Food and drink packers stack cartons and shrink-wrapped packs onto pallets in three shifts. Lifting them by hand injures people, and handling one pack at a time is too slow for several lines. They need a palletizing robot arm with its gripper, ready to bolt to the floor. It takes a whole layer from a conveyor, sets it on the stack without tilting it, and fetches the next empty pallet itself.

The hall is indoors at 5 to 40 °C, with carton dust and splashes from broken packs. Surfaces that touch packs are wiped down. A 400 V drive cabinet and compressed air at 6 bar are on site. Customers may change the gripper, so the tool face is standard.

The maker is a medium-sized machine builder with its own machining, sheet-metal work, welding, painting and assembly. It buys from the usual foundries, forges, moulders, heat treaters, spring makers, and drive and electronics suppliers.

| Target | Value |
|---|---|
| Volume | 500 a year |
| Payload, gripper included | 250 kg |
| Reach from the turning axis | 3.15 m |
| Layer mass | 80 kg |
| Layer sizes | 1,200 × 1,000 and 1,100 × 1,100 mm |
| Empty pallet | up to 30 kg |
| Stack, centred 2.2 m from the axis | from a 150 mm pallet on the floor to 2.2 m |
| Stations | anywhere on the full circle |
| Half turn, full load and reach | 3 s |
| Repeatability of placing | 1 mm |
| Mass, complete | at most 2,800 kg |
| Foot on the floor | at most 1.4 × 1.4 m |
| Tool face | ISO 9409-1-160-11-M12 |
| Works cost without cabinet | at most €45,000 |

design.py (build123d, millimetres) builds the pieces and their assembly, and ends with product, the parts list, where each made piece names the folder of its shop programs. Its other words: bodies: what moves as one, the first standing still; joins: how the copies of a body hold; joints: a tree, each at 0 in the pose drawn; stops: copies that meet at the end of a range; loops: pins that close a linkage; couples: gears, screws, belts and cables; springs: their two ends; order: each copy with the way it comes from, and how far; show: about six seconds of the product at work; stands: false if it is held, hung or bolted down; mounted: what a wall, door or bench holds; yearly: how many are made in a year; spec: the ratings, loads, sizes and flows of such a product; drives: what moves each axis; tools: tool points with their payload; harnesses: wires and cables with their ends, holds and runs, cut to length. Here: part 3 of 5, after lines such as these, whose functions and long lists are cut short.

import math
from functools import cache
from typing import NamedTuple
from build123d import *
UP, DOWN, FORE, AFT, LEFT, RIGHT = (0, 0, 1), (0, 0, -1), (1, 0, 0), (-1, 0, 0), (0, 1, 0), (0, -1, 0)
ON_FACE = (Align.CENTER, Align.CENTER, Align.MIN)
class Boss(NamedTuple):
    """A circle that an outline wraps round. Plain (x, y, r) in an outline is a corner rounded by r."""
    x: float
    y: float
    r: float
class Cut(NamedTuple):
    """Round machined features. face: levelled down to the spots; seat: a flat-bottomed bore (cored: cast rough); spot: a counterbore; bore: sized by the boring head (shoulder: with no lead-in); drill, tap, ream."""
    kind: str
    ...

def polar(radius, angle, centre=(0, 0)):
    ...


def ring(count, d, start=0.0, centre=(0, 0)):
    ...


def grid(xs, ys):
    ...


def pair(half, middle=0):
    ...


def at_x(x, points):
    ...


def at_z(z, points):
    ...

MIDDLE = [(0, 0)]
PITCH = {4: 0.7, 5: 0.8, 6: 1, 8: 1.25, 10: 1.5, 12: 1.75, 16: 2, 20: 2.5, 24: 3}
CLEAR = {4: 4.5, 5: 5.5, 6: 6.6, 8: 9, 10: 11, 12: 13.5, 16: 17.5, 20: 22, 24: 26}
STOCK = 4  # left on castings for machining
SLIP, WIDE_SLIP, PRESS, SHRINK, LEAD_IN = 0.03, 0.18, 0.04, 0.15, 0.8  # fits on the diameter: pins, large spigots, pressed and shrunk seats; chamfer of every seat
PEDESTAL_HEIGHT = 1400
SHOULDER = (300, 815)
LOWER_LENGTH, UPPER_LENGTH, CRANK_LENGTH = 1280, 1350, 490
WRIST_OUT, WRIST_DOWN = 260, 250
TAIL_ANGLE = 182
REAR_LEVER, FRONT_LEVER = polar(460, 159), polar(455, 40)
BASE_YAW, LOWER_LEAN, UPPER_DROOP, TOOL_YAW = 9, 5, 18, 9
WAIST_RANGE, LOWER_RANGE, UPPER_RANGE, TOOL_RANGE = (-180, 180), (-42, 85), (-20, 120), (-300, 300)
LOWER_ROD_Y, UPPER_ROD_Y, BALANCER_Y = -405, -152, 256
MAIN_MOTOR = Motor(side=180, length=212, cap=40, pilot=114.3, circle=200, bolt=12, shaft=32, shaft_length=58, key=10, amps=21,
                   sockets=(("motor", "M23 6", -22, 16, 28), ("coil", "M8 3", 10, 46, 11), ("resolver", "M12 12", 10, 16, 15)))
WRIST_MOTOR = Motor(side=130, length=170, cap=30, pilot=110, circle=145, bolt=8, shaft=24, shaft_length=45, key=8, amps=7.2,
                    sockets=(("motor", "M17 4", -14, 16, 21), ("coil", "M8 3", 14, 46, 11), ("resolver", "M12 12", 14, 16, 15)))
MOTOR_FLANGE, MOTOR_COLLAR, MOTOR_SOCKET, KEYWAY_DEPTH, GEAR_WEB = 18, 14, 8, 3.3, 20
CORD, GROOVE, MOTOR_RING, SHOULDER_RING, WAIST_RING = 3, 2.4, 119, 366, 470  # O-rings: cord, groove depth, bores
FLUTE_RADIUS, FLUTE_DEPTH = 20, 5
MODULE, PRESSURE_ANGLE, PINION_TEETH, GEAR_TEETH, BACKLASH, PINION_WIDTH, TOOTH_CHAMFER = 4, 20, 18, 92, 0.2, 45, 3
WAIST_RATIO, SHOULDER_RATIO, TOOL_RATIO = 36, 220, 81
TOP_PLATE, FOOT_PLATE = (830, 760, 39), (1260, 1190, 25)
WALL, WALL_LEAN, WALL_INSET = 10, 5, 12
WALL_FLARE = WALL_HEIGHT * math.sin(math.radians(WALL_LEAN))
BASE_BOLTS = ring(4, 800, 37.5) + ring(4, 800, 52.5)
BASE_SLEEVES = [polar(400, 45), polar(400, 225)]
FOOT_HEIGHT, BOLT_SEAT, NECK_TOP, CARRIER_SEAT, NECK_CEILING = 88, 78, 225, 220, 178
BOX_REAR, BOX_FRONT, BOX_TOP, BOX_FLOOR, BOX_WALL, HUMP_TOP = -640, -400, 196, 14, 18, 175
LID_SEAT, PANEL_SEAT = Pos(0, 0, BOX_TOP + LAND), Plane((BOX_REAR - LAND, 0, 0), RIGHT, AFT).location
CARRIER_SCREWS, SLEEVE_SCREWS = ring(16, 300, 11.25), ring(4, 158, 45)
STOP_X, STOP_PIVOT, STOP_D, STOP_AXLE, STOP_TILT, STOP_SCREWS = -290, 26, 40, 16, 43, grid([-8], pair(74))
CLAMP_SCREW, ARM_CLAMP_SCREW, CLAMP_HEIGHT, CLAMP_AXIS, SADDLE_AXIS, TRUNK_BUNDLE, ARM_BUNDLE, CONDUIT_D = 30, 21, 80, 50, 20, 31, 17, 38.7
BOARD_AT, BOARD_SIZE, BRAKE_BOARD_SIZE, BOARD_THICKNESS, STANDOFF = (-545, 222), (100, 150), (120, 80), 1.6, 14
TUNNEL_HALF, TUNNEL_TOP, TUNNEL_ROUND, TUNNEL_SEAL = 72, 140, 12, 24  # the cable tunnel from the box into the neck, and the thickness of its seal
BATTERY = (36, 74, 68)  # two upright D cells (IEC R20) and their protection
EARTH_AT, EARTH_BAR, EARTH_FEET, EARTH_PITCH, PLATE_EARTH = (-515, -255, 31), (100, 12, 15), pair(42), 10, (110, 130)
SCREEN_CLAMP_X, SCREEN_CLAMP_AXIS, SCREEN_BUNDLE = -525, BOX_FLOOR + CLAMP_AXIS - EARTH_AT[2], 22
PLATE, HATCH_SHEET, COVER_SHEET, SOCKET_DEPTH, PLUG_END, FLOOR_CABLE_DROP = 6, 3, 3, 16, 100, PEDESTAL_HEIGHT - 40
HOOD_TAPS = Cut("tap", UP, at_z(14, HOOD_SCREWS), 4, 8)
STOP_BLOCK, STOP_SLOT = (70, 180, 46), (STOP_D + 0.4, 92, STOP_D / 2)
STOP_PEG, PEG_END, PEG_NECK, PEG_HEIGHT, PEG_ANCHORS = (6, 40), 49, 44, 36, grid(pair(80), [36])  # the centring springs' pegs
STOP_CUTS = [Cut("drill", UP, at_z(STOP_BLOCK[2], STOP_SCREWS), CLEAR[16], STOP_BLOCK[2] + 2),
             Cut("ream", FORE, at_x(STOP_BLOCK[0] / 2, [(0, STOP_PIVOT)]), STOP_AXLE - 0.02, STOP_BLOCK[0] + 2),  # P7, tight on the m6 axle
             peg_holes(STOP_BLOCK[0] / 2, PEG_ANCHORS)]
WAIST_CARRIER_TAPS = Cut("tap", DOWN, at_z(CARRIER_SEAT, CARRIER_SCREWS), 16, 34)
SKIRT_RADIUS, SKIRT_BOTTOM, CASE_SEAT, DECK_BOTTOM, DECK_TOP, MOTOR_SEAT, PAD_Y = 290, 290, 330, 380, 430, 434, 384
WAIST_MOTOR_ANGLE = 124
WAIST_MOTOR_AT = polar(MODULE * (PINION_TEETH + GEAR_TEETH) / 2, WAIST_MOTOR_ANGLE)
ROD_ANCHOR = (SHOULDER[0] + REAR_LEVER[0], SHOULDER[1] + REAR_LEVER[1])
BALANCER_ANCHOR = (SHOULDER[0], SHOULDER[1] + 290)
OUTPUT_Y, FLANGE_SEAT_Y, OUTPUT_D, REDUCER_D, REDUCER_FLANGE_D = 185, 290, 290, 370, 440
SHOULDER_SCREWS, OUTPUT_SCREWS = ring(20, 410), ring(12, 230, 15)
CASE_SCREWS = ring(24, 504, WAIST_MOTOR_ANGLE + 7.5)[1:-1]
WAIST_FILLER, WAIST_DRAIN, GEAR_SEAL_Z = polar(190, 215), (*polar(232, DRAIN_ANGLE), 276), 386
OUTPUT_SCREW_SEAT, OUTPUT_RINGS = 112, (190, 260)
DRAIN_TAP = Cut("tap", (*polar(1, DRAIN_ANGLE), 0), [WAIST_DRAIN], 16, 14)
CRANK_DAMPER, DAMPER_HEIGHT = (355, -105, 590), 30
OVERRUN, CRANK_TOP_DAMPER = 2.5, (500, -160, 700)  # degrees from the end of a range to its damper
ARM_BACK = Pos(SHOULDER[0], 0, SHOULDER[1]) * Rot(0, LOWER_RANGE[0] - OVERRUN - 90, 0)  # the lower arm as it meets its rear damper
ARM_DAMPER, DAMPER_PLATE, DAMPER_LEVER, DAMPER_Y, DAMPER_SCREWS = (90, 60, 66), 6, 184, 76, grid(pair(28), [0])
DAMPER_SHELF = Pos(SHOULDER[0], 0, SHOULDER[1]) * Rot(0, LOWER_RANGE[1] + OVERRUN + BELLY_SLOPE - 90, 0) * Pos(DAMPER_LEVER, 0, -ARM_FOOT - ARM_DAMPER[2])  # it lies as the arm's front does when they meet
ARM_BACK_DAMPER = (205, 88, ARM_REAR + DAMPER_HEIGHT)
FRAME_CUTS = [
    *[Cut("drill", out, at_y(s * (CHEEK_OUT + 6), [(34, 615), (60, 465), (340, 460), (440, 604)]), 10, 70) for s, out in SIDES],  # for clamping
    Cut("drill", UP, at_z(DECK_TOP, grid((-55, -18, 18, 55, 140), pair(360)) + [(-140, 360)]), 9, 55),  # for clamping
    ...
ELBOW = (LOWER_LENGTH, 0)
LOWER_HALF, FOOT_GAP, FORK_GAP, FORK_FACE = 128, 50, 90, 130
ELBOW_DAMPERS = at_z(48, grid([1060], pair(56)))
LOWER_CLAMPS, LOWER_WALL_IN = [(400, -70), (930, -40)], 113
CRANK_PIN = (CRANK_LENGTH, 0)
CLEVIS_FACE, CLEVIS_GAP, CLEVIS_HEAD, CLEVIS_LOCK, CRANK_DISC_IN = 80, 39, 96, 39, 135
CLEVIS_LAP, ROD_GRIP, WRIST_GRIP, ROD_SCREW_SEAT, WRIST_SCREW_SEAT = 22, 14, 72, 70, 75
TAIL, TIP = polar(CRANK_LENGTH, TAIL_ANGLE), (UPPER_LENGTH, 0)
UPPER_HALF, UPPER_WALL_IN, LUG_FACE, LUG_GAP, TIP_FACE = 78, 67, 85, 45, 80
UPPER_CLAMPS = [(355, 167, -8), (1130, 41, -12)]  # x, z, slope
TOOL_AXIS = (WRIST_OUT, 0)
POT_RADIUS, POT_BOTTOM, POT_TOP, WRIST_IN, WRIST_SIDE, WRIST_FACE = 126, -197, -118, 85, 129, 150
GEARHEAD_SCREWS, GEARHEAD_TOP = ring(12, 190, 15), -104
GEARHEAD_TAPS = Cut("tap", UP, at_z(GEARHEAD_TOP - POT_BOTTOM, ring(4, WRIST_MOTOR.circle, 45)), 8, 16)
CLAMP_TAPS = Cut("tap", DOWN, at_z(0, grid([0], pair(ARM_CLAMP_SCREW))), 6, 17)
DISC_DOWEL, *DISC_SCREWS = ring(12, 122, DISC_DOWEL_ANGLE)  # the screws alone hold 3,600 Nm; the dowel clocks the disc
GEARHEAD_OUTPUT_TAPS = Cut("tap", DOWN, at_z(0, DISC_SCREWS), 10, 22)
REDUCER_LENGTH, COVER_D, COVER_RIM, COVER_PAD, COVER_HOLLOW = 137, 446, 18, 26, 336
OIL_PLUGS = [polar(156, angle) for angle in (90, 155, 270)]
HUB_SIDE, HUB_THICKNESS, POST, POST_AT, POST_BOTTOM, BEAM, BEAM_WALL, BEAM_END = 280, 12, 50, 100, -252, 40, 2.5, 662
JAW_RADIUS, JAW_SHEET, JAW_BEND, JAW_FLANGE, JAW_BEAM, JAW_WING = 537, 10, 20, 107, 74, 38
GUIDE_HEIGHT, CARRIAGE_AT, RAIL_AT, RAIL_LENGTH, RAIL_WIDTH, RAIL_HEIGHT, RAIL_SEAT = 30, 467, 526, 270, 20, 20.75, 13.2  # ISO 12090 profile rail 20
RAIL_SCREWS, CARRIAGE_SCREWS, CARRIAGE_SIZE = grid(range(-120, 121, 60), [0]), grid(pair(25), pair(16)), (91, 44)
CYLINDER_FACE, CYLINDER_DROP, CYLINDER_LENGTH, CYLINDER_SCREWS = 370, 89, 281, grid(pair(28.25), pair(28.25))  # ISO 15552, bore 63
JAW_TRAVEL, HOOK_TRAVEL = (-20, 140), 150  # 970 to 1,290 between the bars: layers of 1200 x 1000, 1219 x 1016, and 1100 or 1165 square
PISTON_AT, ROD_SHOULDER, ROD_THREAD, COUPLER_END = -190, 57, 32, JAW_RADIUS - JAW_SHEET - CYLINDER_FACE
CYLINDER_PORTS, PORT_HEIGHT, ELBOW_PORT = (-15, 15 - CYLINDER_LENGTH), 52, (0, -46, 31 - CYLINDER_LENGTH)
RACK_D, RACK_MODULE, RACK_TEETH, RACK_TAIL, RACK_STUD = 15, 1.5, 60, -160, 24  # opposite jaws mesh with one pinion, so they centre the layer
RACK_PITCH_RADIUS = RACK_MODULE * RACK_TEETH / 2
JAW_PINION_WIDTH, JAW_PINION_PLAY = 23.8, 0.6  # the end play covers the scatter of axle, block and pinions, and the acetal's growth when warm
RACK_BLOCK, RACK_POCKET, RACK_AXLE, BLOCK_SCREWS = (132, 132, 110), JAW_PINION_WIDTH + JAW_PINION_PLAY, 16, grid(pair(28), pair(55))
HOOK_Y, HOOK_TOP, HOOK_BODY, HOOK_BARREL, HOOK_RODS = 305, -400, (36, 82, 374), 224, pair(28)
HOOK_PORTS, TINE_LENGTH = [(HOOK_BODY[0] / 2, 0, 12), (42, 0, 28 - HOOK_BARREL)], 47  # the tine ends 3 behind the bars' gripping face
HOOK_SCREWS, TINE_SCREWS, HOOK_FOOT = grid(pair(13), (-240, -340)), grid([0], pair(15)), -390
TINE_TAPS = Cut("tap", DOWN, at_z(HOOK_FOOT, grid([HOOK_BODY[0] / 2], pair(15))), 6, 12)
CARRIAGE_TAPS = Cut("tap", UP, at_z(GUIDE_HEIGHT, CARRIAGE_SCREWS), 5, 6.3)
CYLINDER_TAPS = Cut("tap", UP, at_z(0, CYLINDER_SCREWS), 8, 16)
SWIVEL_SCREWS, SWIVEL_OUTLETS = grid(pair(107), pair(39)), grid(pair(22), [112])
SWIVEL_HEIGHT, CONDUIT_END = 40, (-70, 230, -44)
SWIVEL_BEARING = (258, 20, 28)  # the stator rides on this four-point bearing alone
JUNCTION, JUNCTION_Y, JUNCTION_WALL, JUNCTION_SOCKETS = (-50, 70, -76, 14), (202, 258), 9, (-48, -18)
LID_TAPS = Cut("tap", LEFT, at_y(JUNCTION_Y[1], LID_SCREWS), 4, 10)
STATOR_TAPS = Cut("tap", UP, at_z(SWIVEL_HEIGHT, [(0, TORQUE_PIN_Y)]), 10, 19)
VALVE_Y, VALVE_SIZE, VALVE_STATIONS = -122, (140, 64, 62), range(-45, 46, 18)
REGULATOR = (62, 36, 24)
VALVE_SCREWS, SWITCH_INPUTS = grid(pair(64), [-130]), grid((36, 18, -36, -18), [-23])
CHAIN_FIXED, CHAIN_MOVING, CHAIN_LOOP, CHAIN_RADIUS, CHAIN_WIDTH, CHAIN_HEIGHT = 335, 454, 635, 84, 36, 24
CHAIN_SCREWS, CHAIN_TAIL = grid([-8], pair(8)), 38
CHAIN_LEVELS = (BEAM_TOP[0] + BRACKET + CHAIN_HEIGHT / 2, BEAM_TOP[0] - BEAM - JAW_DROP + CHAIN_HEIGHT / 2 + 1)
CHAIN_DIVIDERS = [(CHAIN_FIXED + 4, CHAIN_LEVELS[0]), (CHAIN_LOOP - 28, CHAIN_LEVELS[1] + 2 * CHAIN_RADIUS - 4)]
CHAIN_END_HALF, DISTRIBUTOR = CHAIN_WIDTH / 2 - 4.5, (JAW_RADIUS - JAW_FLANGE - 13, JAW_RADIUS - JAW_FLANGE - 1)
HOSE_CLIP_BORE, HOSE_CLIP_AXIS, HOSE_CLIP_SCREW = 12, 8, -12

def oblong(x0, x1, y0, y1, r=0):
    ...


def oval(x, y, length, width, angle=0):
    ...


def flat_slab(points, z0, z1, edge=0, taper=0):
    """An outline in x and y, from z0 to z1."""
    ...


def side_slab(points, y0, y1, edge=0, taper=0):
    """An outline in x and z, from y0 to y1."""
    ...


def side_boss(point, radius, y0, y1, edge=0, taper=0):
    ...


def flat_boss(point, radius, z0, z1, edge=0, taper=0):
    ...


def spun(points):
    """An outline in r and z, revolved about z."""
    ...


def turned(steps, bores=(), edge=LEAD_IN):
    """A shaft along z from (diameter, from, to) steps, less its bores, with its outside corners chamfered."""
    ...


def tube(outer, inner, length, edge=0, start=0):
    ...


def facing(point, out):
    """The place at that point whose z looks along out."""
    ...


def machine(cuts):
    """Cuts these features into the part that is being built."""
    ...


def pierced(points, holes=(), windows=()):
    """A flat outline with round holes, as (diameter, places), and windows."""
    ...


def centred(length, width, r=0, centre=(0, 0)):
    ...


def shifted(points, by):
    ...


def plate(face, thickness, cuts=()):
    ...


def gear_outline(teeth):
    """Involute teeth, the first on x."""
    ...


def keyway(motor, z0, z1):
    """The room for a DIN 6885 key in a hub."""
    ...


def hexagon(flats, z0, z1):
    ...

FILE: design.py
def o_ring_groove(bore, face, way):
    """The groove in the face at that z, which looks up (1) or down (-1)."""
    return tube(bore + 2 * CORD + 2.4, bore + 0.4, GROOVE, start=face - GROOVE * (way > 0))


def make_damper():
    return spun([(0, -18, 0), (5, -18, 0), (5, 0, 0), (25, 0, 0), (22, DAMPER_HEIGHT, 6), (0, DAMPER_HEIGHT, 0)])


def make_arm_damper():
    """Two of them stop the lower arm in front. Resting on them with its load it presses with 2 MPa, and at the drive's peak torque with 12.
    Their 610 cm3 take the 1.2 kJ of an overrun at full speed within 20 of travel, or 6 degrees, before the arm reaches iron."""
    length, width, height = ARM_DAMPER
    with BuildPart() as part:
        add(flat_slab(centred(length, width, 6), 0, height, 4))
        machine([Cut("drill", UP, at_z(height, DAMPER_SCREWS), CLEAR[8], height), Cut("spot", UP, at_z(height, DAMPER_SCREWS), 14, height - DAMPER_PLATE)])
    return part.part


def octagon(flats, r):
    return [(*point, r) for point in ring(8, flats / math.cos(math.radians(22.5)), 22.5)]


def cap_screws(motor):
    return ring(4, motor.side - 16, 45)


def make_motor_housing(motor):
    """z = 0 is the flange; the sockets for power, brake and resolver look along -y."""
    with BuildPart() as part:
        add(flat_slab(centred(motor.side, motor.side, motor.side / 8), 0, MOTOR_FLANGE))
        add(flat_slab(octagon(motor.side, 14), MOTOR_FLANGE, motor.length))
        # A flute along each corner
        for point in ring(4, motor.side + 2 * (FLUTE_RADIUS - FLUTE_DEPTH), 45):
            add(flat_boss(point, FLUTE_RADIUS, MOTOR_FLANGE, motor.length - 16), mode=Mode.SUBTRACT)
        add(flat_boss((0, 0), (motor.pilot - SLIP) / 2, 0, -4))
        for _, _, x, back, d in motor.sockets:
            add(side_boss((x, motor.length - back), d / 2, 6 - motor.side / 2, -motor.side / 2 - MOTOR_SOCKET))
        seat, rear = 2 * motor.shaft + 8, motor.length - 20
        add(turned([(motor.shaft + 9, -4, 4), (seat, 4, 24), (motor.side - 28, 24, rear), (seat, rear, rear + 16), (motor.shaft + 9, rear + 16, motor.length)], edge=0), mode=Mode.SUBTRACT)
        add(o_ring_groove(MOTOR_RING, 0, -1), mode=Mode.SUBTRACT)
        machine([Cut("drill", DOWN, at_z(0, ring(4, motor.circle, 45)), CLEAR[motor.bolt], MOTOR_FLANGE), motor_cap_taps(motor)])
    return part.part


def motor_cap_taps(motor):
    return Cut("tap", UP, at_z(motor.length, cap_screws(motor)), 5, 12)


def make_motor_stator(motor):
    outside, end = motor.side - 28, motor.length - 62
    return turned([(outside - 14, 28, 42), (outside, 42, end - 14), (outside - 14, end - 14, end)], [(motor.side / 2 + 2, 28, end)], 0)


def make_motor_rotor(motor):
    end = -motor.shaft_length
    with BuildPart() as part:
        add(turned([(motor.shaft, end, -MOTOR_COLLAR), (motor.shaft + 8, -MOTOR_COLLAR, motor.length), (motor.side / 2, 42, motor.length - 76), (16, motor.length, motor.length + 20)], edge=0.5))
        add(flat_slab(oblong(0, motor.shaft / 2 + 3, *pair(motor.key / 2 - 0.01)), end + 3, -MOTOR_COLLAR - 3))
        machine([shaft_tap(motor)])
    return part.part


def shaft_tap(motor):
    return Cut("tap", DOWN, at_z(-motor.shaft_length, MIDDLE), 10, 24)


def make_motor_bearing(motor):
    return tube(2 * motor.shaft + 8, motor.shaft + 8 + 2 * SLIP, 16, 0.5)


def make_motor_brake(motor):
    rear = motor.length - 20
    return turned([(motor.side - 56, rear - 36, rear - 26), (motor.side - 40, rear - 26, rear)], [(motor.shaft + 9, rear - 36, rear)])


def make_resolver():
    return tube(52, 16.6, 18, LEAD_IN)


def make_motor_cap(motor):
    with BuildPart() as part:
        add(flat_slab(octagon(motor.side, 14), 0, motor.cap, 7, 2))
        add(flat_boss((0, 0), motor.side / 2 - 17, 0, motor.cap - 4), mode=Mode.SUBTRACT)
        for angle in range(45, 360, 90):
            add(Rot(0, 0, angle) * flat_slab(oval(motor.side / 2, 0, 29, 13), 8, motor.cap), mode=Mode.SUBTRACT)
        machine([Cut("drill", DOWN, at_z(0, cap_screws(motor)), CLEAR[5], 9)])
    return part.part


def make_waist_case():
    with BuildPart() as part:
        add(spun([(195.1, 231, 0), (212, 231, 0), (236, 262, 30), (236, 300, 0), (270, 300, 0), (270, CASE_SEAT, 0), (230 - WIDE_SLIP / 2, CASE_SEAT, 0), (230 - WIDE_SLIP / 2, 355, 1), (195.1, 355, 0)]))
        add(o_ring_groove(WAIST_RING, CASE_SEAT, 1), mode=Mode.SUBTRACT)
        machine([Cut("drill", UP, at_z(CASE_SEAT, CASE_SCREWS), CLEAR[12], 31), Cut("face", DRAIN_TAP.out, [WAIST_DRAIN], 26, 4), DRAIN_TAP])
    return part.part


def make_waist_carrier():
    with BuildPart() as part:
        add(turned([(390 - WIDE_SLIP, CARRIER_SEAT, 355)], [(138, CARRIER_SEAT, 320), (170.2, 320, 355), (190.2, 330, 345)]))
        machine([WAIST_CARRIER_TAPS])
    return part.part


def make_centre_gear():
    with BuildPart() as part:
        extrude(Plane.XY.offset(376) * gear_outline(GEAR_TEETH), 22, dir=UP)
        add(flat_boss((0, 0), 85, 376, 320.1))
        add(flat_boss((0, 0), 95, 330.1, 344.9))
        add([flat_boss((0, 0), 70, 300, 400), flat_boss((0, 0), 80, GEAR_SEAL_Z, 400)], mode=Mode.SUBTRACT)
    return part.part


def make_shoulder_case():
    seat = FLANGE_SEAT_Y - OUTPUT_Y
    with BuildPart() as part:
        add(turned([(REDUCER_D - WIDE_SLIP, 15, seat), (REDUCER_FLANGE_D, seat, REDUCER_LENGTH), (350 - WIDE_SLIP, REDUCER_LENGTH, REDUCER_LENGTH + 4)], [(300.2, 15, 130), (334, 130, REDUCER_LENGTH + 4)]))
        add(o_ring_groove(SHOULDER_RING, REDUCER_LENGTH, 1), mode=Mode.SUBTRACT)
        machine([Cut("drill", UP, at_z(REDUCER_LENGTH, SHOULDER_SCREWS), CLEAR[12], 33)])
    return part.part


def make_shoulder_carrier():
    with BuildPart() as part:
        add(turned([(OUTPUT_D - WIDE_SLIP, 0, 16), (300, 16, 130)], [(56.2, 49.9, 130)]))
        add([o_ring_groove(bore, 0, -1) for bore in OUTPUT_RINGS], mode=Mode.SUBTRACT)
        machine([Cut("drill", UP, at_z(130, OUTPUT_SCREWS), CLEAR[16], 131), Cut("spot", UP, at_z(130, OUTPUT_SCREWS), 26, 130 - OUTPUT_SCREW_SEAT)])
    return part.part


def make_input_gear(motor):
    """A reducer's input shaft, drawn from the motor's flange."""
    end = -motor.shaft_length
    with BuildPart() as part:
        add(turned([(motor.shaft + 24, end - 55, -MOTOR_COLLAR)], [(motor.shaft + SLIP, end - 3, 0), (CLEAR[10], end - GEAR_WEB, end - 3), (18, end - 55, end - GEAR_WEB)]))
        add(keyway(motor, end - 3, 0), mode=Mode.SUBTRACT)
    return part.part


def make_gearhead_case():
    top = GEARHEAD_TOP - POT_BOTTOM
    with BuildPart() as part:
        add(turned([(210, -18, 0), (166 - WIDE_SLIP, 0, top)], [(142.2, -18, 28), (50, 28, top - 5), (WRIST_MOTOR.pilot, top - 5, top)]))
        machine([Cut("drill", DOWN, at_z(-18, GEARHEAD_SCREWS), CLEAR[8], 18), GEARHEAD_TAPS])
    return part.part


def make_gearhead_output():
    with BuildPart() as part:
        add(turned([(142, 0, 56.9)], [(80, 0, 5), (48.2, 21.9, 56.9)]))
        machine([GEARHEAD_OUTPUT_TAPS, Cut("ream", DOWN, at_z(0, [DISC_DOWEL]), 12, 13)])
    return part.part


def make_floor_clamp(bore):
    """A two-part block clamp; the harness runs along x."""
    with BuildPart() as part:
        Box(30, 2 * CLAMP_SCREW + 18, CLAMP_HEIGHT, align=ON_FACE)
        machine([Cut("drill", FORE, [(15, 0, CLAMP_AXIS)], bore, 31), Cut("drill", UP, at_z(CLAMP_HEIGHT, grid([0], pair(CLAMP_SCREW))), CLEAR[6], CLAMP_HEIGHT)])
    return part.part


def make_wall_clamp(bore, height):
    """A block clamp that is screwed on from behind its foot."""
    with BuildPart() as part:
        Box(24, 2 * ARM_CLAMP_SCREW + 14, 20, align=ON_FACE)
        Box(24, bore + 14, height + bore / 2 + 7, align=ON_FACE)
        machine([Cut("drill", FORE, [(12, 0, height)], bore, 25), CLAMP_TAPS])
    return part.part


def make_saddle_clamp():
    with BuildPart() as part:
        Box(24, 2 * ARM_CLAMP_SCREW + 14, 2 * SADDLE_AXIS, align=ON_FACE)
        machine([Cut("drill", FORE, [(12, 0, SADDLE_AXIS)], ARM_BUNDLE, 25), Cut("drill", DOWN, at_z(0, grid([0], pair(ARM_CLAMP_SCREW))), CLEAR[6], 2 * SADDLE_AXIS)])
    return part.part


def make_screen_clamp():
    """It grips the bared braids of the four motor cables all round."""
    with BuildPart() as part:
        Box(20, 2 * ARM_CLAMP_SCREW + 14, EARTH_BAR[2], align=ON_FACE)
        Box(20, SCREEN_BUNDLE + 7, SCREEN_CLAMP_AXIS + SCREEN_BUNDLE / 2 + 4, align=ON_FACE)
        machine([Cut("drill", FORE, [(10, 0, SCREEN_CLAMP_AXIS)], SCREEN_BUNDLE, 21), Cut("drill", DOWN, at_z(0, grid([0], pair(ARM_CLAMP_SCREW))), CLEAR[6], EARTH_BAR[2])])
    return part.part


def make_tunnel_seal():
    """Drawn as the tunnel squeezes it. A slit lets the harness in before the block is pressed home, and putty fills the gaps between the cables.
    ORDER lists it empty, like the cable clamps; in the works it goes in round the harness, before the clamp behind it."""
    top = TUNNEL_TOP - BOX_FLOOR
    return plate(pierced([(-TUNNEL_HALF, 0, 0), (TUNNEL_HALF, 0, 0), (TUNNEL_HALF, top, TUNNEL_ROUND), (-TUNNEL_HALF, top, TUNNEL_ROUND)],
                         [(TRUNK_BUNDLE, [(0, CLAMP_AXIS)])]), TUNNEL_SEAL)


def make_battery():
    with BuildPart() as part:
        Box(BATTERY[0], 100, 3, align=ON_FACE)
        Box(*BATTERY, align=ON_FACE)
        machine([Cut("drill", UP, at_z(3, grid([0], pair(44))), CLEAR[4], 3)])
    return part.part


def make_earth_bar():
    height = EARTH_BAR[2]
    with BuildPart() as part:
        Box(*EARTH_BAR, align=ON_FACE)
        with GridLocations(EARTH_PITCH, 0, 6, 1):
            Cylinder(3.5, height + 4, align=ON_FACE)
        machine([Cut("drill", UP, at_z(height, grid(EARTH_FEET, [0])), CLEAR[6], height)])
    return part.part


def make_brake_button():
    with BuildPart() as part:
        Box(12, 12, 7, align=ON_FACE)
        Cylinder(4.5, STANDOFF + PLATE - 0.3, align=ON_FACE)
    return part.part


def make_power_socket():
    with BuildPart() as part:
        add(flat_slab(centred(100, 54, 5), 0, 4))
        add(flat_slab(centred(74, 44, 4), -PLATE, 26))
        add(flat_slab(oval(0, 0, 100, 12), 4, 14))
        machine([Cut("drill", UP, at_z(4, grid(pair(44), pair(16))), CLEAR[4], 4), HOOD_TAPS])
    return part.part


def make_power_plug():
    with BuildPart() as part:
        add(flat_slab(centred(79, 49, 6), 14, 78, 8))
        add(flat_boss((0, 0), 18, 78, PLUG_END, 3))
        add(flat_slab(oval(0, 0, 100, 12), 14, 18))
        add(flat_slab(centred(74, 44, 4), 14, 26), mode=Mode.SUBTRACT)
        machine([Cut("drill", DOWN, HOOD_TAPS.spots, CLEAR[4], 4)])
    return part.part


def make_round_socket():
    return turned([(20, -SOCKET_DEPTH, 0), (30, 0, 4), (23, 4, 24)], edge=0)


def make_round_plug():
    return turned([(29, 10, 36), (25, 36, 80), (19, 80, PLUG_END)], [(23, 10, 24)])


def make_air_inlet():
    return turned([(20, -SOCKET_DEPTH, 0), (28, 0, 6), (20, 6, 24)], [(8, -SOCKET_DEPTH, 24)], 0)


def make_swivel_rotor():
    with BuildPart() as part:
        add(turned([(248, 0, SWIVEL_HEIGHT), SWIVEL_BEARING], [(214, 0, SWIVEL_HEIGHT)], 0))
        for point in SWIVEL_OUTLETS:
            add(flat_boss(point, 6.5, 0, -HUB_THICKNESS - 2))
        machine([Cut("drill", UP, at_z(SWIVEL_HEIGHT, SWIVEL_SCREWS), CLEAR[6], SWIVEL_HEIGHT), Cut("spot", UP, at_z(SWIVEL_HEIGHT, SWIVEL_SCREWS), 11, 10)])
    return part.part


def make_swivel_stator():
    with BuildPart() as part:
        add(flat_boss((0, 0), 140, 8, SWIVEL_HEIGHT))
        add(flat_slab(oblong(-50, 30, 100, 250, 6), 14, SWIVEL_HEIGHT))
        x0, x1, z0, z1 = JUNCTION
        add(side_slab(oblong(*JUNCTION, 5), *JUNCTION_Y))
        add(side_slab(oblong(x0 + JUNCTION_WALL, x1 - JUNCTION_WALL, z0 + 5, z1 - 5, 8), JUNCTION_Y[0] + 4, JUNCTION_Y[1]), mode=Mode.SUBTRACT)
        add(facing(CONDUIT_END, FORE) * flat_boss((0, 0), 25, 0, 24))
        add(facing(CONDUIT_END, FORE) * flat_boss((0, 0), CONDUIT_D / 2, 0, 32), mode=Mode.SUBTRACT)
        d, low, high = SWIVEL_BEARING
        add(turned([(248.2, 0, SWIVEL_HEIGHT), (d + 0.2, low - 0.05, high + 0.05)], edge=0), mode=Mode.SUBTRACT)
        machine([STATOR_TAPS, LID_TAPS])
    return part.part


def make_swivel_lid():
    with BuildPart() as part:
        add(side_slab(oblong(*JUNCTION, 5), JUNCTION_Y[1], JUNCTION_Y[1] + 3))
        machine([Cut("drill", RIGHT, LID_TAPS.spots, CLEAR[4], 3)])
    return part.part


def make_valve_terminal():
    """It has two pressure zones. The hooks' two valves always get 5 bar. The jaws' four get what the controller sets on the proportional regulator:
    5 bar for a layer, and 1.5 bar, or 420 N a jaw, for a pallet. The hooks go down only once the regulator reports that pressure."""
    length, width, height = VALVE_SIZE
    with BuildPart() as part:
        add(flat_slab(centred(length, width, 3), 0, -10))
        add(flat_slab(centred(length - 28, width - 6), -10, -height))
        for x in VALVE_STATIONS:
            add(flat_slab(centred(16, width, 2, (x, 0)), -14, 8 - height))
        add(side_slab(centred(*REGULATOR[:2], 4, (0, -34)), 0, -width / 2 - REGULATOR[2], 2))
        machine([Cut("drill", UP, at_z(0, shifted(VALVE_SCREWS, (0, -VALVE_Y))), CLEAR[6], 10)])
    return part.part


def make_guide_rail():
    with BuildPart() as part:
        Box(RAIL_LENGTH, RAIL_WIDTH, RAIL_HEIGHT, align=ON_FACE)
        with Locations(*at_z(RAIL_SEAT, grid([0], pair(RAIL_WIDTH / 2)))):
            Box(RAIL_LENGTH, 4, 4, mode=Mode.SUBTRACT)
        machine([Cut("drill", UP, at_z(RAIL_HEIGHT, RAIL_SCREWS), 6, RAIL_HEIGHT), Cut("spot", UP, at_z(RAIL_HEIGHT, RAIL_SCREWS), 9.4, RAIL_HEIGHT - RAIL_SEAT)])
    return part.part


def make_carriage():
    with BuildPart() as part:
        add(flat_slab(centred(*CARRIAGE_SIZE), 4.6, GUIDE_HEIGHT))
        Box(CARRIAGE_SIZE[0], RAIL_WIDTH + 0.1, RAIL_HEIGHT + 0.05, align=ON_FACE, mode=Mode.SUBTRACT)
        with Locations(*at_z(RAIL_SEAT, grid([0], pair(RAIL_WIDTH / 2 + 0.05)))):
            Box(CARRIAGE_SIZE[0], 4, 3.9)
        machine([CARRIAGE_TAPS])
    return part.part


def make_jaw_cylinder():
    """z = 0 is its front face; the two ports and the position switch look along -y."""
    with BuildPart() as part:
        add(flat_slab(centred(71, 71, 14), -CYLINDER_LENGTH, 0))
        for z, port in zip((-30, -CYLINDER_LENGTH), CYLINDER_PORTS):
            add(flat_slab(centred(75, 75, 6), z, z + 30))
            add(side_boss((0, port), 7, -20, -PORT_HEIGHT))
        add(flat_boss(ELBOW_PORT[:2], 5.5, CYLINDER_PORTS[1], ELBOW_PORT[2]))
        add(flat_slab(oblong(10, 16, -42, -30), -230, -60))
        add(flat_boss((0, 0), 22.5, 0, 18))
        add(turned([(63, PISTON_AT + JAW_TRAVEL[0] - 20, PISTON_AT + JAW_TRAVEL[1]), (20.1, PISTON_AT + JAW_TRAVEL[1], 18)], edge=0), mode=Mode.SUBTRACT)
        machine([CYLINDER_TAPS])
    return part.part


def make_jaw_piston():
    return turned([(62.9, PISTON_AT - 20, PISTON_AT), (20, PISTON_AT, ROD_SHOULDER), (16, ROD_SHOULDER, ROD_SHOULDER + ROD_THREAD)], edge=0)


def make_rod_coupler():
    with BuildPart() as part:
        add(turned([(22, ROD_SHOULDER, COUPLER_END - 48), (42, COUPLER_END - 48, COUPLER_END - 8), (16, COUPLER_END - 8, COUPLER_END + ROD_THREAD)], [(16, ROD_SHOULDER, ROD_SHOULDER + ROD_THREAD + 2)]))
        add(hexagon(30, COUPLER_END - 8, COUPLER_END))
    return part.part


def make_jaw_rack():
    """It lies along z, drawn to its pitch line."""
    end = JAW_RADIUS - JAW_SHEET
    with BuildPart() as part:
        add(turned([(RACK_D, RACK_TAIL, end), (10, end, end + RACK_STUD)]))
        add(flat_slab(oblong(RACK_D / 2 - RACK_MODULE, RACK_D, *pair(RACK_D)), RACK_TAIL, 60), mode=Mode.SUBTRACT)
    return part.part


def make_jaw_pinion():
    """Drawn to its pitch circle."""
    return turned([(2 * RACK_PITCH_RADIUS - 0.2, 0, RACK_D), (36, RACK_D, JAW_PINION_WIDTH)], [(RACK_AXLE + 0.05, 0, JAW_PINION_WIDTH)])


def make_shoulder_screw(d, length, thread, head):
    """ISO 7379; z = 0 is its shoulder. Thread and head are a diameter and a length each."""
    top = length + head[1]
    with BuildPart() as part:
        add(turned([(thread[0], -thread[1], 0), (d - SLIP, 0, length), (head[0], length, top)]))
        add(hexagon(d / 2, top - 6, top), mode=Mode.SUBTRACT)
    return part.part


def make_hook_cylinder():
    """A round cylinder on its guide block; z = 0 is its top, and the block's back lies on x = 0."""
    thick, wide, long = HOOK_BODY
    axis, (x, _, z) = (thick / 2, 0), HOOK_PORTS[1]
    with BuildPart() as part:
        add(flat_slab(oblong(0, thick, *pair(wide / 2), 5), -HOOK_BARREL, -long))
        add([flat_boss(axis, 14, -HOOK_BARREL, 0, 3), flat_boss(axis, 5, 0, HOOK_PORTS[0][2])])
        add(flat_slab(oblong(thick / 2, x + 5, -5, 5, 2), z - 20, z - 10))
        add(flat_boss((x, 0), 4.5, z - 10, z))
        with Locations(axis):
            add(turned([(25, -40 - HOOK_TRAVEL, -30), (10.1, -long, -40 - HOOK_TRAVEL)], edge=0), mode=Mode.SUBTRACT)
        machine([Cut("drill", DOWN, at_z(-long, grid([thick / 2], HOOK_RODS)), 16.06, long - HOOK_BARREL), Cut("drill", FORE, at_x(thick, HOOK_SCREWS), CLEAR[6], thick)])
    return part.part


def make_hook_piston():
    """The guide rods take the jaw's force, not the piston rod: 44 MPa at full stroke when a pallet is picked, and 145 MPa should the jaws get 5 bar."""
    thick, wide, long = HOOK_BODY
    with BuildPart() as part:
        add(flat_slab(centred(24, wide, 3, (thick / 2, 0)), -long - 2, HOOK_FOOT))
        add([flat_boss((thick / 2, y), 8, -long - 2, HOOK_TRAVEL - HOOK_BARREL - 20, 1) for y in HOOK_RODS])
        with Locations((thick / 2, 0)):
            add(turned([(24.9, -40, -30), (10, -long - 2, -40)], edge=0))
        machine([TINE_TAPS])
    return part.part


def make_cable_chain():
    """Drawn in the gripper's frame, from the seat on the beams round to the jaw's flange."""
    high, low = CHAIN_LEVELS
    centre, end, half = (CHAIN_LOOP, low + CHAIN_RADIUS), CHAIN_MOVING + 16, CHAIN_HEIGHT / 2

    def band(half, past):
        return [(end - past, low - half, 0), Boss(*centre, CHAIN_RADIUS + half), (400 - half / 5, high + half, 60 - half), (CHAIN_FIXED - past, high + half, 0),
                (CHAIN_FIXED - past, high - half, 0), (400 + half / 5, high - half, 60 + half), Boss(*centre, half - CHAIN_RADIUS), (end - past, low + half, 0)]

    with BuildPart() as part:
        add(side_slab(band(half, 0), *pair(CHAIN_WIDTH / 2)))
        add([side_slab(room, *pair(CHAIN_WIDTH / 2 - 4)) for room in (band(half - 3, 1), oblong(end, CHAIN_LOOP - 1, low - half, low))], mode=Mode.SUBTRACT)
        gaps = [(*polar(CHAIN_RADIUS, angle, centre), angle) for angle in range(-90, 111, 20)]
        gaps += [(*polar(step, 201, gaps[-1][:2]), 111) for step in range(28, 200, 28)] + [(CHAIN_LOOP - step, low, 90) for step in range(28, 130, 28)]
        add([side_slab(oval(x, z, 44, 11, angle), *pair(CHAIN_WIDTH / 2 - 5)) for x, z, angle in gaps], mode=Mode.SUBTRACT)
        add([Plane((x - 2, 0, z), LEFT, FORE).location * plate(pierced(centred(CHAIN_WIDTH - 4, 12), [(7, MIDDLE)]), 4) for x, z in CHAIN_DIVIDERS])
        add(Pos(CHAIN_FIXED, 0, high - half) * plate(pierced(oblong(-16, 0, *pair(CHAIN_WIDTH / 2)), [(CLEAR[4], CHAIN_SCREWS)]), 3))
    return part.part

def make_chain_end():
    """The chain's moving bracket, with the air distributor and the last links."""
    half, (back, front) = CHAIN_END_HALF, [x - CHAIN_MOVING for x in DISTRIBUTOR]
    with BuildPart() as part:
        add(plate(pierced(oblong(back, CHAIN_TAIL, -half, half), [(CLEAR[4], CHAIN_SCREWS)]), 3))
        add([flat_slab(oblong(0, CHAIN_TAIL, *pair(1, y)), 0, CHAIN_HEIGHT - 3) for y in pair(half - 1)])
        add(flat_slab(oblong(back, front, -half, half), -32, CHAIN_HEIGHT - 3))
    return part.part


def make_hose_clip():
    with BuildPart() as part:
        add(flat_slab(oblong(0, 3, -6, 6), HOSE_CLIP_SCREW - 6, HOSE_CLIP_AXIS))
        add(facing((-5, 0, HOSE_CLIP_AXIS), FORE) * flat_boss((0, 0), HOSE_CLIP_AXIS - 0.2, 0, 10))
        machine([Cut("drill", FORE, [(5, 0, HOSE_CLIP_AXIS)], HOSE_CLIP_BORE, 11), Cut("drill", FORE, [(3, 0, HOSE_CLIP_SCREW)], CLEAR[4], 4)])
    return part.part


# Where each copy sits, what it moves with, what holds it, and the order in which it goes in.
# Every screw and link pin goes in with thread locker; the screws of drives and pivots are of grade 12.9.

PIECES, PLACES, BODIES, JOINS, SCREWS, JOINTS, COUPLES, DRIVES = {}, {}, {"base": []}, [], {}, [], [], []
WHITE, GREY, BRIGHT = "#e9ebea paint", "#73777a paint", "stainless steel"
IRON, MILD, STRUCTURAL, CARBON, ALLOY, STAINLESS, SHEET = "ductile iron", "mild steel S235", "structural steel S355", "steel C45", "alloy steel 42CrMo4", "stainless steel 304", "steel DC01"
FLIP, TO_RIGHT, TO_LEFT = Rot(180, 0, 0), Rot(90, 0, 0), Rot(0, 0, 180) * Rot(90, 0, 0)
OUTWARD = (TO_RIGHT, TO_LEFT)


def pivot(frame, point, y=0):
    """The upright place at a point of a link's side view."""
    return Pos((frame * Pos(point[0], y, point[1])).position)


def raised(angle):
    return Rot(0, -angle, 0)


def where(frame, x=0, y=0, z=0):
    return list((frame * Pos(x, y, z)).position)


def toward(frame, way=UP):
    return list((frame * Pos(*way)).position - frame.position)


PEDESTAL = Rot(0, 0, BASE_YAW)
FRAME = Pos(0, 0, PEDESTAL_HEIGHT)
BASE = FRAME * PEDESTAL
PANEL = BASE * PANEL_SEAT
AT_SHOULDER = pivot(FRAME, SHOULDER)
LEANING, DROOPING = raised(90 - LOWER_LEAN), raised(-UPPER_DROOP)
LOWER, CRANK = AT_SHOULDER * LEANING, AT_SHOULDER * raised(TAIL_ANGLE - UPPER_DROOP)
AT_ELBOW = pivot(LOWER, ELBOW)
UPPER, PARALLEL = AT_ELBOW * DROOPING, pivot(CRANK, CRANK_PIN) * LEANING
WRIST = pivot(UPPER, TIP)
LOWER_ROD, UPPER_ROD = pivot(FRAME, ROD_ANCHOR, LOWER_ROD_Y) * LEANING, pivot(AT_ELBOW, FRONT_LEVER, UPPER_ROD_Y) * DROOPING
AT_ANCHOR = pivot(FRAME, BALANCER_ANCHOR, BALANCER_Y)
BALANCER = AT_ELBOW * Pos(0, BALANCER_Y, 0) * Rot(0, (AT_ELBOW.position + (0, BALANCER_Y, 0) - AT_ANCHOR.position).get_signed_angle(Vector(UP), Vector(RIGHT)), 0)
AT_FLANGE = WRIST * Pos(WRIST_OUT, 0, -WRIST_DOWN)
TOOL = AT_FLANGE * Rot(0, 0, TOOL_YAW)


def tapped(*cuts):
    return [{"male": False, "d": cut.d, "pitch": PITCH[cut.d], "from": spot, "to": Vector(spot) - Vector(cut.out) * cut.depth} for cut in cuts if cut.kind == "tap" for spot in cut.spots]


def threaded(d, z0, z1, pitch=None, male=True):
    return [{"male": male, "d": d, "pitch": pitch or PITCH[d], "from": [0, 0, z0], "to": [0, 0, z1]}]


def fit(name, body, places):
    """Notes copies of a piece on a body, and gives their names."""
    first = len(PLACES.setdefault(name, [])) + 1
    PLACES[name] += places
    names = [f"{name}-{k}" for k in range(first, first + len(places))]
    BODIES.setdefault(body, []).extend(names)
    return names


def made(name, material, finish, body, *places, **more):
    PIECES[name] = {"folder": name.lower().replace(" ", "_"), "material": material, "finish": finish, **more}
    return fit(name, body, places)


def bought(name, what, body, *places, **more):
    PIECES[name] = {"bought": what, **more}
    return fit(name, body, places)


def join(kind, these, those):
    JOINS.extend([a, b, kind] for a in these for b in those)
    return these


def put(names, way=UP, travel=60):
    return {"put": names, "from": way, "travel": travel}


def aside(name, steps, way, travel):
    return [{"group": name, "steps": steps}, put(["@" + name], way, travel)]


def screw_in(name, size, body, frame, out, spots, finish="zinc steel"):
    SCREWS[name] = size
    names = bought(name, "ISO4762 M%dx%d" % size, body, *[frame * facing(spot, out) for spot in spots], finish=finish)
    return put(names, toward(frame, out), size[1] + 2)


def from_side(step, *path):
    return {"put": step["put"], "path": list(path)}


def hinge(name, on, moves, frame, axis=LEFT, **more):
    JOINTS.append({"name": name, "type": "hinge", "on": on, "moves": moves, "at": where(frame), "axis": axis, **more})


def bearing(name, what, inner_body, outer_body, place, housing, travel=70, grams=300):
    """A bearing on z = 0 of the place, pressed into its housing from +z."""
    inner = bought(f"{name} inner ring", what, inner_body, place, material="steel", grams=0.45 * grams)
    outer = bought(f"{name} outer ring", what, outer_body, place, material="steel", grams=0.55 * grams)
    return put(inner + join("press", outer, housing), toward(place), travel)


def seated(name, *copies):
    """The inner rings of those copies of a bearing."""
    return [f"{name} inner ring-{k}" for k in copies]


def lip_seal(name, size, body, place, housing, travel=30):
    return put(join("press", bought(name, f"radial shaft seal {size} NBR", body, place, material="rubber NBR", finish="black rubber"), housing), toward(place), travel)


def o_ring(name, bore, body, face, grooved):
    """An O-ring in the groove under a face that looks along +z."""
    return put(join("press", bought(name, f"ORING {bore}x{CORD}", body, face * Pos(0, 0, -GROOVE / 2), material="rubber NBR"), grooved), toward(face), 80)


# Both are wound for about 1.65 Nm/A, so that the axes' top speeds (3,483 rpm at most) ask 350 V of the drives' 400. The rated torques hold at low speed;
# lifting 250 kg at full speed takes 8.7 kW for under a second, a quarter of the peak torque.
MOTOR_NAMES = {MAIN_MOTOR: ("Main motor", "AC servo motor 400 V 7.5 kW at 3000 rpm, 21 A 35 Nm at standstill, 100 Nm peak, up to 4000 rpm, with 24 V brake of 45 Nm and resolver", 1.0),
               WRIST_MOTOR: ("Wrist motor", "AC servo motor 400 V 2.7 kW at 3000 rpm, 7.2 A 11.5 Nm at standstill, 30 Nm peak, up to 4000 rpm, with 24 V brake of 15 Nm and resolver", 0.3)}


def servo_motor(motor, body, rotor_body, place):
    """The steps that give a motor as delivered, and its housing and rotor."""
    name, what, weight = MOTOR_NAMES[motor]
    rear = place * Pos(0, 0, motor.length)
    housing = bought(f"{name} housing", what, body, place, material="aluminium", finish=WHITE, grams=5500 * weight, threads=tapped(motor_cap_taps(motor)))
    rotor = bought(f"{name} rotor", what, rotor_body, place, material="steel", grams=6500 * weight, threads=tapped(shaft_tap(motor)))
    inside = bought(f"{name} stator", what, body, place, material="copper", grams=9500 * weight)
    inside += bought(f"{name} bearing", what, body, place * Pos(0, 0, 4), rear * Pos(0, 0, -20), material="steel", grams=250 * weight)
    inside += bought(f"{name} brake", what, body, place, material="steel", finish="blackened steel", grams=3200 * weight)
    inside += bought(f"{name} resolver", what, body, rear, material="steel", grams=200)
    cap = bought(f"{name} cap", what, body, rear, material="aluminium", finish=WHITE, grams=1100 * weight)
    return [{"put": housing + rotor + inside + cap}, screw_in("Motor cap screw", (5, 16), body, rear, UP, at_z(8, cap_screws(motor))), o_ring("Motor O ring", MOTOR_RING, body, place * FLIP, housing)], housing + rotor


def geared(motor, gear, body, place):
    """The steps that fix a reducer's input gear on the motor's keyed shaft."""
    return [put(gear, toward(place, DOWN)), screw_in("Input gear screw", (10, 40), body, place, DOWN, at_z(-motor.shaft_length - GEAR_WEB, MIDDLE))]


def drive(joint, by, rated, peak, speed):
    DRIVES.append({"joint": joint, "by": by, "rated": rated, "peak": peak, "speed": speed, "brake": True})


def from_pose(limits, pose):
    return [limit - pose for limit in limits]


def pedestal_steps():
    """MAG fillet welds all round."""
    def wall(angle, width):
        return PEDESTAL * Rot(0, 0, angle) * Pos(0, WALL_INSET + WALL * math.cos(math.radians(WALL_LEAN)) - width / 2 - WALL_FLARE, FOOT_PLATE[2]) * Rot(90 - WALL_LEAN, 0, 0)

    foot = made("Pedestal foot", MILD, GREY, "base", PEDESTAL)
    ends = made("Pedestal end", MILD, GREY, "base", wall(90, TOP_PLATE[0]), wall(270, TOP_PLATE[0]))
    sides = made("Pedestal side", MILD, GREY, "base", wall(0, TOP_PLATE[1]), wall(180, TOP_PLATE[1]))
    top = made("Pedestal top", MILD, GREY, "base", BASE * Pos(0, 0, -TOP_PLATE[2]))
    join("weld", ends + sides, foot + top)
    join("weld", ends, sides)
    sleeves = made("Locating sleeve", CARBON, "blackened steel", "base", *[BASE * Pos(*point) for point in BASE_SLEEVES])
    return [{"put": foot}, put(ends), put(sides[:1], toward(PEDESTAL, RIGHT)), put(sides[1:], toward(PEDESTAL, LEFT)), put(top), put(join("press", sleeves, top))]


WAIST_MOTOR = FRAME * Pos(*WAIST_MOTOR_AT, MOTOR_SEAT) * Rot(0, 0, 90)
SHOULDER_MOTORS = [AT_SHOULDER * side * Pos(0, 0, OUTPUT_Y + REDUCER_LENGTH + COVER_PAD) for side in OUTWARD]
TOOL_MOTOR = WRIST * Pos(*TOOL_AXIS, GEARHEAD_TOP) * Rot(0, 0, 90)
STOP = BASE * Pos(STOP_X, 0, HUMP_TOP)
PIN_PEG, BRACKET_PEGS = Vector(PEG_NECK, 0, STOP_PIVOT + PEG_HEIGHT), at_x(PEG_NECK, PEG_ANCHORS)
STOP_SPRING_PLACES = [STOP * facing(neck, PIN_PEG - neck) * Pos(0, 0, STOP_PEG[0] / 2) for neck in BRACKET_PEGS]


def oil_plugs(*places):
    return put(bought("Oil plug", "screw plug M16 with collar and seal", "frame", *places, material="steel", finish="zinc steel", threads=threaded(16, 0, -12)), toward(places[0]), 80)


def waist_steps():
    reducer = f"hollow cycloidal reducer 4900 Nm, ratio {WAIST_RATIO}, with main bearings, seals and centre gear"
    frame = made("Frame", IRON, WHITE, "frame", FRAME, threads=tapped(*FRAME_CUTS))
    base = made("Base", IRON, WHITE, "base", BASE)
    case = bought("Waist reducer case", reducer, "frame", FRAME, material="steel", finish=WHITE, grams=52000, threads=tapped(DRAIN_TAP))
    carrier = bought("Waist reducer carrier", reducer, "base", BASE, material="steel", grams=92000, threads=tapped(WAIST_CARRIER_TAPS))
    mesh = WAIST_MOTOR_ANGLE + (180 + (WAIST_MOTOR_ANGLE + 90) * PINION_TEETH) / GEAR_TEETH
    gear = bought("Centre gear", reducer, "centre gear", FRAME * Rot(0, 0, mesh), material="steel", grams=16000)
    sleeve_seat = BASE * Pos(0, 0, CARRIER_SEAT - 16)
    steps = aside("turning base", [
        {"put": frame},
        lip_seal("Sleeve seal", "135x160x12", "frame", FRAME * Pos(0, 0, 416) * FLIP, frame, 140),
        *aside("waist reducer", [{"put": case + carrier + gear}, o_ring("Waist O ring", WAIST_RING, "frame", FRAME * Pos(0, 0, CASE_SEAT), case),
                                 lip_seal("Sleeve seal", "135x160x12", "centre gear", FRAME * Pos(0, 0, GEAR_SEAL_Z), gear)], DOWN, 160),
        screw_in("Waist case screw", (12, 55), "frame", FRAME, DOWN, at_z(CASE_SEAT - 30, CASE_SCREWS)),
        *aside("base with sleeve", [{"put": base}, put(made("Cable sleeve", CARBON, "blackened steel", "base", sleeve_seat)),
                                    screw_in("Sleeve screw", (6, 16), "base", sleeve_seat, UP, at_z(7, SLEEVE_SCREWS))], DOWN, 240),
        screw_in("Waist carrier screw", (16, 70), "base", BASE, DOWN, at_z(NECK_CEILING, CARRIER_SCREWS)),
        oil_plugs(FRAME * facing(WAIST_DRAIN, DRAIN_TAP.out)), oil_plugs(FRAME * Pos(*WAIST_FILLER, DECK_TOP - 2))], UP, 60)
    for point in BASE_BOLTS:
        seat, black = BASE * Pos(*point, BOLT_SEAT), {"material": "steel", "finish": "blackened steel"}
        steps += [put(bought("Base washer", "hardened washer ISO 7089 M24", "base", seat, **black)),
                  {"put": bought("Base bolt", "socket cap screw ISO 4762 M24x140", "base", seat * Pos(0, 0, 4), threads=threaded(24, 0, -140), **black),
                   "path": [[0, 0, 150], toward(BASE, (60, point[1], 0))]}]

    motor, by = servo_motor(MAIN_MOTOR, "frame", "waist rotor", WAIST_MOTOR)
    shaft_end = WAIST_MOTOR * Pos(0, 0, -MOTOR_COLLAR - PINION_WIDTH)
    pinion = made("Waist pinion", "case-hardening steel 16MnCr5", "steel", "waist rotor", shaft_end)
    motor += [put(pinion, DOWN), put(bought("Pinion washer", "shaft end washer 10.5x40x3", "waist rotor", shaft_end * FLIP, material="steel"), DOWN),
              screw_in("Pinion screw", (10, 25), "waist rotor", shaft_end, DOWN, at_z(-3, MIDDLE))]
    steps += [*aside("waist motor", motor, UP, 90), screw_in("Main motor screw", (12, 35), "frame", WAIST_MOTOR, UP, at_z(MOTOR_FLANGE, ring(4, MAIN_MOTOR.circle, 45)))]

    bracket = made("Stop bracket", CARBON, WHITE, "base", STOP)
    pin = made("Stop pin", ALLOY, WHITE, "stop pin", STOP * Pos(0, 0, STOP_PIVOT))
    axle = bought("Stop axle", f"hardened dowel pin ISO 8734 {STOP_AXLE}x{STOP_BLOCK[0]}, m6", "base", STOP * facing((-STOP_BLOCK[0] / 2, 0, STOP_PIVOT), FORE), material="steel")
    bench = [{"put": bracket}, put(pin), put(join("press", axle, bracket), toward(BASE, AFT), 80)]
    for body, holder, necks in (("stop pin", pin, [PIN_PEG]), ("base", bracket, BRACKET_PEGS)):
        pegs = bought("Spring peg", "grooved pin with neck DIN 1469 %dx%d" % STOP_PEG, body, *[STOP * facing(neck, FORE) for neck in necks], material="steel", finish="zinc steel")
        bench.append(put(join("press", pegs, holder), toward(BASE, FORE)))
    bench += [put(made("Stop spring", STAINLESS, BRIGHT, "base", place), toward(BASE, FORE), 20) for place in STOP_SPRING_PLACES]
    steps += [{"group": "waist stop", "steps": bench},
              {"put": ["@waist stop"], "path": [[0, 0, STOCK + 1], toward(BASE, (0, -250, 0))]},
              screw_in("Stop screw", (16, 70), "base", STOP, UP, STOP_CUTS[0].spots)]

    hinge("waist", "base", "frame", FRAME, UP, range=from_pose(WAIST_RANGE, -BASE_YAW))
    hinge("centre gear", "frame", "centre gear", FRAME, UP)
    hinge("waist rotor", "frame", "waist rotor", WAIST_MOTOR, UP)
    # From 172 degrees on the frame's lug tips the pin, and at 180.8 lays it against the end of its slot; the springs raise it again as the lug leaves
    hinge("stop pin", "base", "stop pin", STOP * Pos(0, 0, STOP_PIVOT), toward(BASE, FORE), range=pair(STOP_TILT))
    COUPLES.append({"follows": "centre gear", "drive": "waist", "ratio": WAIST_RATIO, "between": gear + carrier, "unit": True})
    COUPLES.append({"follows": "waist rotor", "drive": "centre gear", "ratio": -GEAR_TEETH / PINION_TEETH, "between": pinion + gear})
    drive("waist", by, 4900, 12000, 95)
    return steps


def shoulder_drive(joint, body, side, clocking):
    """Reducer, cover and motor in one cheek; clocking turns the output's screws onto the driven link's threads."""
    reducer = f"cycloidal reducer 7000 Nm, ratio {SHOULDER_RATIO}, with main bearings, seal and input gear"
    output = AT_SHOULDER * side * Pos(0, 0, OUTPUT_Y)
    turned_output, seat = output * Rot(0, 0, clocking), output * Pos(0, 0, REDUCER_LENGTH)
    pad, rotor = seat * Pos(0, 0, COVER_PAD), f"{joint} rotor"
    case = bought("Shoulder reducer case", reducer, "frame", output, material="steel", finish=WHITE, grams=38000)
    carrier = bought("Shoulder reducer carrier", reducer, body, turned_output, material="steel", grams=56000)
    gear = bought("Shoulder input gear", reducer, rotor, pad, material="steel", grams=1400)
    motor, by = servo_motor(MAIN_MOTOR, "frame", rotor, pad)
    hinge(rotor, "frame", rotor, pad)
    COUPLES.append({"follows": rotor, "drive": joint, "ratio": SHOULDER_RATIO, "between": gear + carrier, "unit": True})
    drive(joint, by, 6500, 16000, 95)
    out = toward(output)
    rings = [o_ring(name, bore, body, output * FLIP, carrier) for name, bore in zip(("Inner output O ring", "Outer output O ring"), OUTPUT_RINGS)]
    return [*aside(f"{joint} reducer", [{"put": case + carrier}, *rings, o_ring("Shoulder O ring", SHOULDER_RING, "frame", seat, case)], out, 150),
            screw_in("Output screw", (16, 140), body, turned_output, UP, at_z(OUTPUT_SCREW_SEAT, OUTPUT_SCREWS)),
            put(made("Shoulder cover", "cast iron", WHITE, "frame", seat), out),
            screw_in("Shoulder cover screw", (12, 80), "frame", seat, UP, at_z(COVER_RIM, SHOULDER_SCREWS), WHITE),
            *aside(f"{joint} motor", motor + geared(MAIN_MOTOR, gear, rotor, pad), out, 130),
            screw_in("Main motor screw", (12, 35), "frame", pad, UP, at_z(MOTOR_FLANGE, ring(4, MAIN_MOTOR.circle, 45))),
            oil_plugs(*[seat * Pos(*point, COVER_PAD - 4) for point in OIL_PLUGS])]


def damper(body, place):
    return put(bought("Damper", "polyurethane buffer 50x30 with M10 stud", body, place, material="polyurethane", finish="#c9ccd0 plastic", grams=90, threads=threaded(10, 0, -18)), toward(place), 20)


def arm_damper(place):
    what = "polyurethane block buffer %dx%dx%d, 90 Shore A, bonded to a steel plate" % ARM_DAMPER
    return [put(bought("Arm damper", what, "frame", place, material="polyurethane", finish="#c9ccd0 plastic", grams=620), toward(place), 80),
            screw_in("Arm damper screw", (8, 20), "frame", place, UP, at_z(DAMPER_PLATE, DAMPER_SCREWS))]


LOWER_CLAMP_PLACES = [LOWER * Plane((x, LOWER_WALL_IN, z), FORE, RIGHT).location for x, z in LOWER_CLAMPS]
UPPER_CLAMP_PLACES = [UPPER * Pos(x, -UPPER_WALL_IN, z) * raised(slope) * Plane((0, 0, 0), FORE, LEFT).location for x, z, slope in UPPER_CLAMPS]


def wall_clamp(name, bore, height, body, place, wall, length, path):
    clamp = bought(name, f"two-part cable clamp block, bore {bore}, {height} high", body, place, material="PA6", finish="black plastic", threads=tapped(CLAMP_TAPS))
    return [{"put": clamp, "path": path}, screw_in(f"{name} screw", (6, length), body, place, DOWN, at_z(-wall, grid([0], pair(ARM_CLAMP_SCREW))), "blackened steel")]


ROD_ENDS = (("crank", CRANK * Pos(CRANK_LENGTH, 0, 0)), ("upper arm", pivot(UPPER, TAIL) * DROOPING))


def parallel_rod_steps():
    rod = made("Parallel rod", IRON, WHITE, "parallel rod", PARALLEL)
    bench = [{"put": rod}]
    for body, end in ROD_ENDS:
        bench += [bearing("Rod bearing", "sealed spherical roller bearing BS2-2210-2RS 50x90x28", body, "parallel rod", end * TO_RIGHT * Pos(0, 0, -ROD_GRIP), rod, grams=700),
                  lip_seal("Rod seal", "60x90x10", "parallel rod", end * TO_RIGHT * Pos(0, 0, ROD_GRIP), rod, 40)]
    return aside("parallel rod with bearings", bench, AFT, 200)


def rod_pivot(body, frame):
    """The pin, sleeve and screws at one end of the parallel rod."""
    place = frame * TO_RIGHT
    return [put(made("Rod pin", ALLOY, WHITE, body, place), RIGHT, 130), put(made("Rod sleeve", ALLOY, WHITE, body, place * FLIP), LEFT, 90),
            screw_in("Rod pin screw", (16, 140), body, place, UP, at_z(ROD_SCREW_SEAT, MIDDLE), "blackened steel"),
            screw_in("Pin lock screw", (6, 20), body, place, UP, [(CLEVIS_LOCK, 0, CLEVIS_FACE + 8)], WHITE)]


def shoulder_steps():
    arm = made("Lower arm", IRON, WHITE, "lower arm", LOWER)
    crank = made("Crank", IRON, WHITE, "crank", CRANK)
    axis = AT_SHOULDER * TO_RIGHT
    balls = "sealed ball bearing 61824 120x150x16, clearance C4"
    bench = [{"put": arm}]
    for place in LOWER_CLAMP_PLACES:
        path = [toward(LOWER, (0, -48, 0)), toward(LOWER, (1400 - (place.position - LOWER.position).length, 0, 0))]
        bench += wall_clamp("Lower arm clamp", ARM_BUNDLE, LOWER_WALL_IN, "lower arm", place, LOWER_HALF - LOWER_WALL_IN, 30, path)
    journal = join("press", made("Crank journal", ALLOY, "blackened steel", "crank", axis), crank)
    near, far = [bearing("Crank bearing", balls, "crank", "lower arm", axis * Pos(0, 0, y) * FLIP, [], grams=650) for y in (126, 82)]
    join("press", seated("Crank bearing", 1, 2), journal)
    hub = [{"put": crank}, put(journal, RIGHT, 140), near, put(made("Bearing spacer", CARBON, "blackened steel", "crank", axis * Pos(0, 0, 82)), LEFT), far]
    bench += [*[damper("lower arm", LOWER * Pos(*spot)) for spot in ELBOW_DAMPERS], *aside("crank with journal", hub, RIGHT, 320)]
    bench += [*parallel_rod_steps(), *rod_pivot(*ROD_ENDS[0])]
    hinge("shoulder", "frame", "lower arm", AT_SHOULDER, range=from_pose(LOWER_RANGE, LOWER_LEAN))
    # Nothing locks the crank: the controller keeps the arms 20 to 160 degrees apart, so it has its whole range at this lean only
    hinge("crank", "frame", "crank", AT_SHOULDER, range=from_pose(UPPER_RANGE, UPPER_DROOP), after={"shoulder": sum(UPPER_RANGE) / 2 - LOWER_LEAN})
    return [*[step for y in pair(DAMPER_Y) for step in arm_damper(FRAME * DAMPER_SHELF * Pos(0, y))], damper("frame", FRAME * facing(CRANK_DAMPER, AFT)),
            damper("frame", FRAME * ARM_BACK * Pos(*ARM_BACK_DAMPER) * FLIP), damper("frame", FRAME * Pos(*CRANK_TOP_DAMPER)),
            *aside("lower arm with crank", bench, toward(raised(-25)), 600),
            *shoulder_drive("crank", "crank", TO_RIGHT, TAIL_ANGLE - UPPER_DROOP), *shoulder_drive("shoulder", "lower arm", TO_LEFT, 0)]
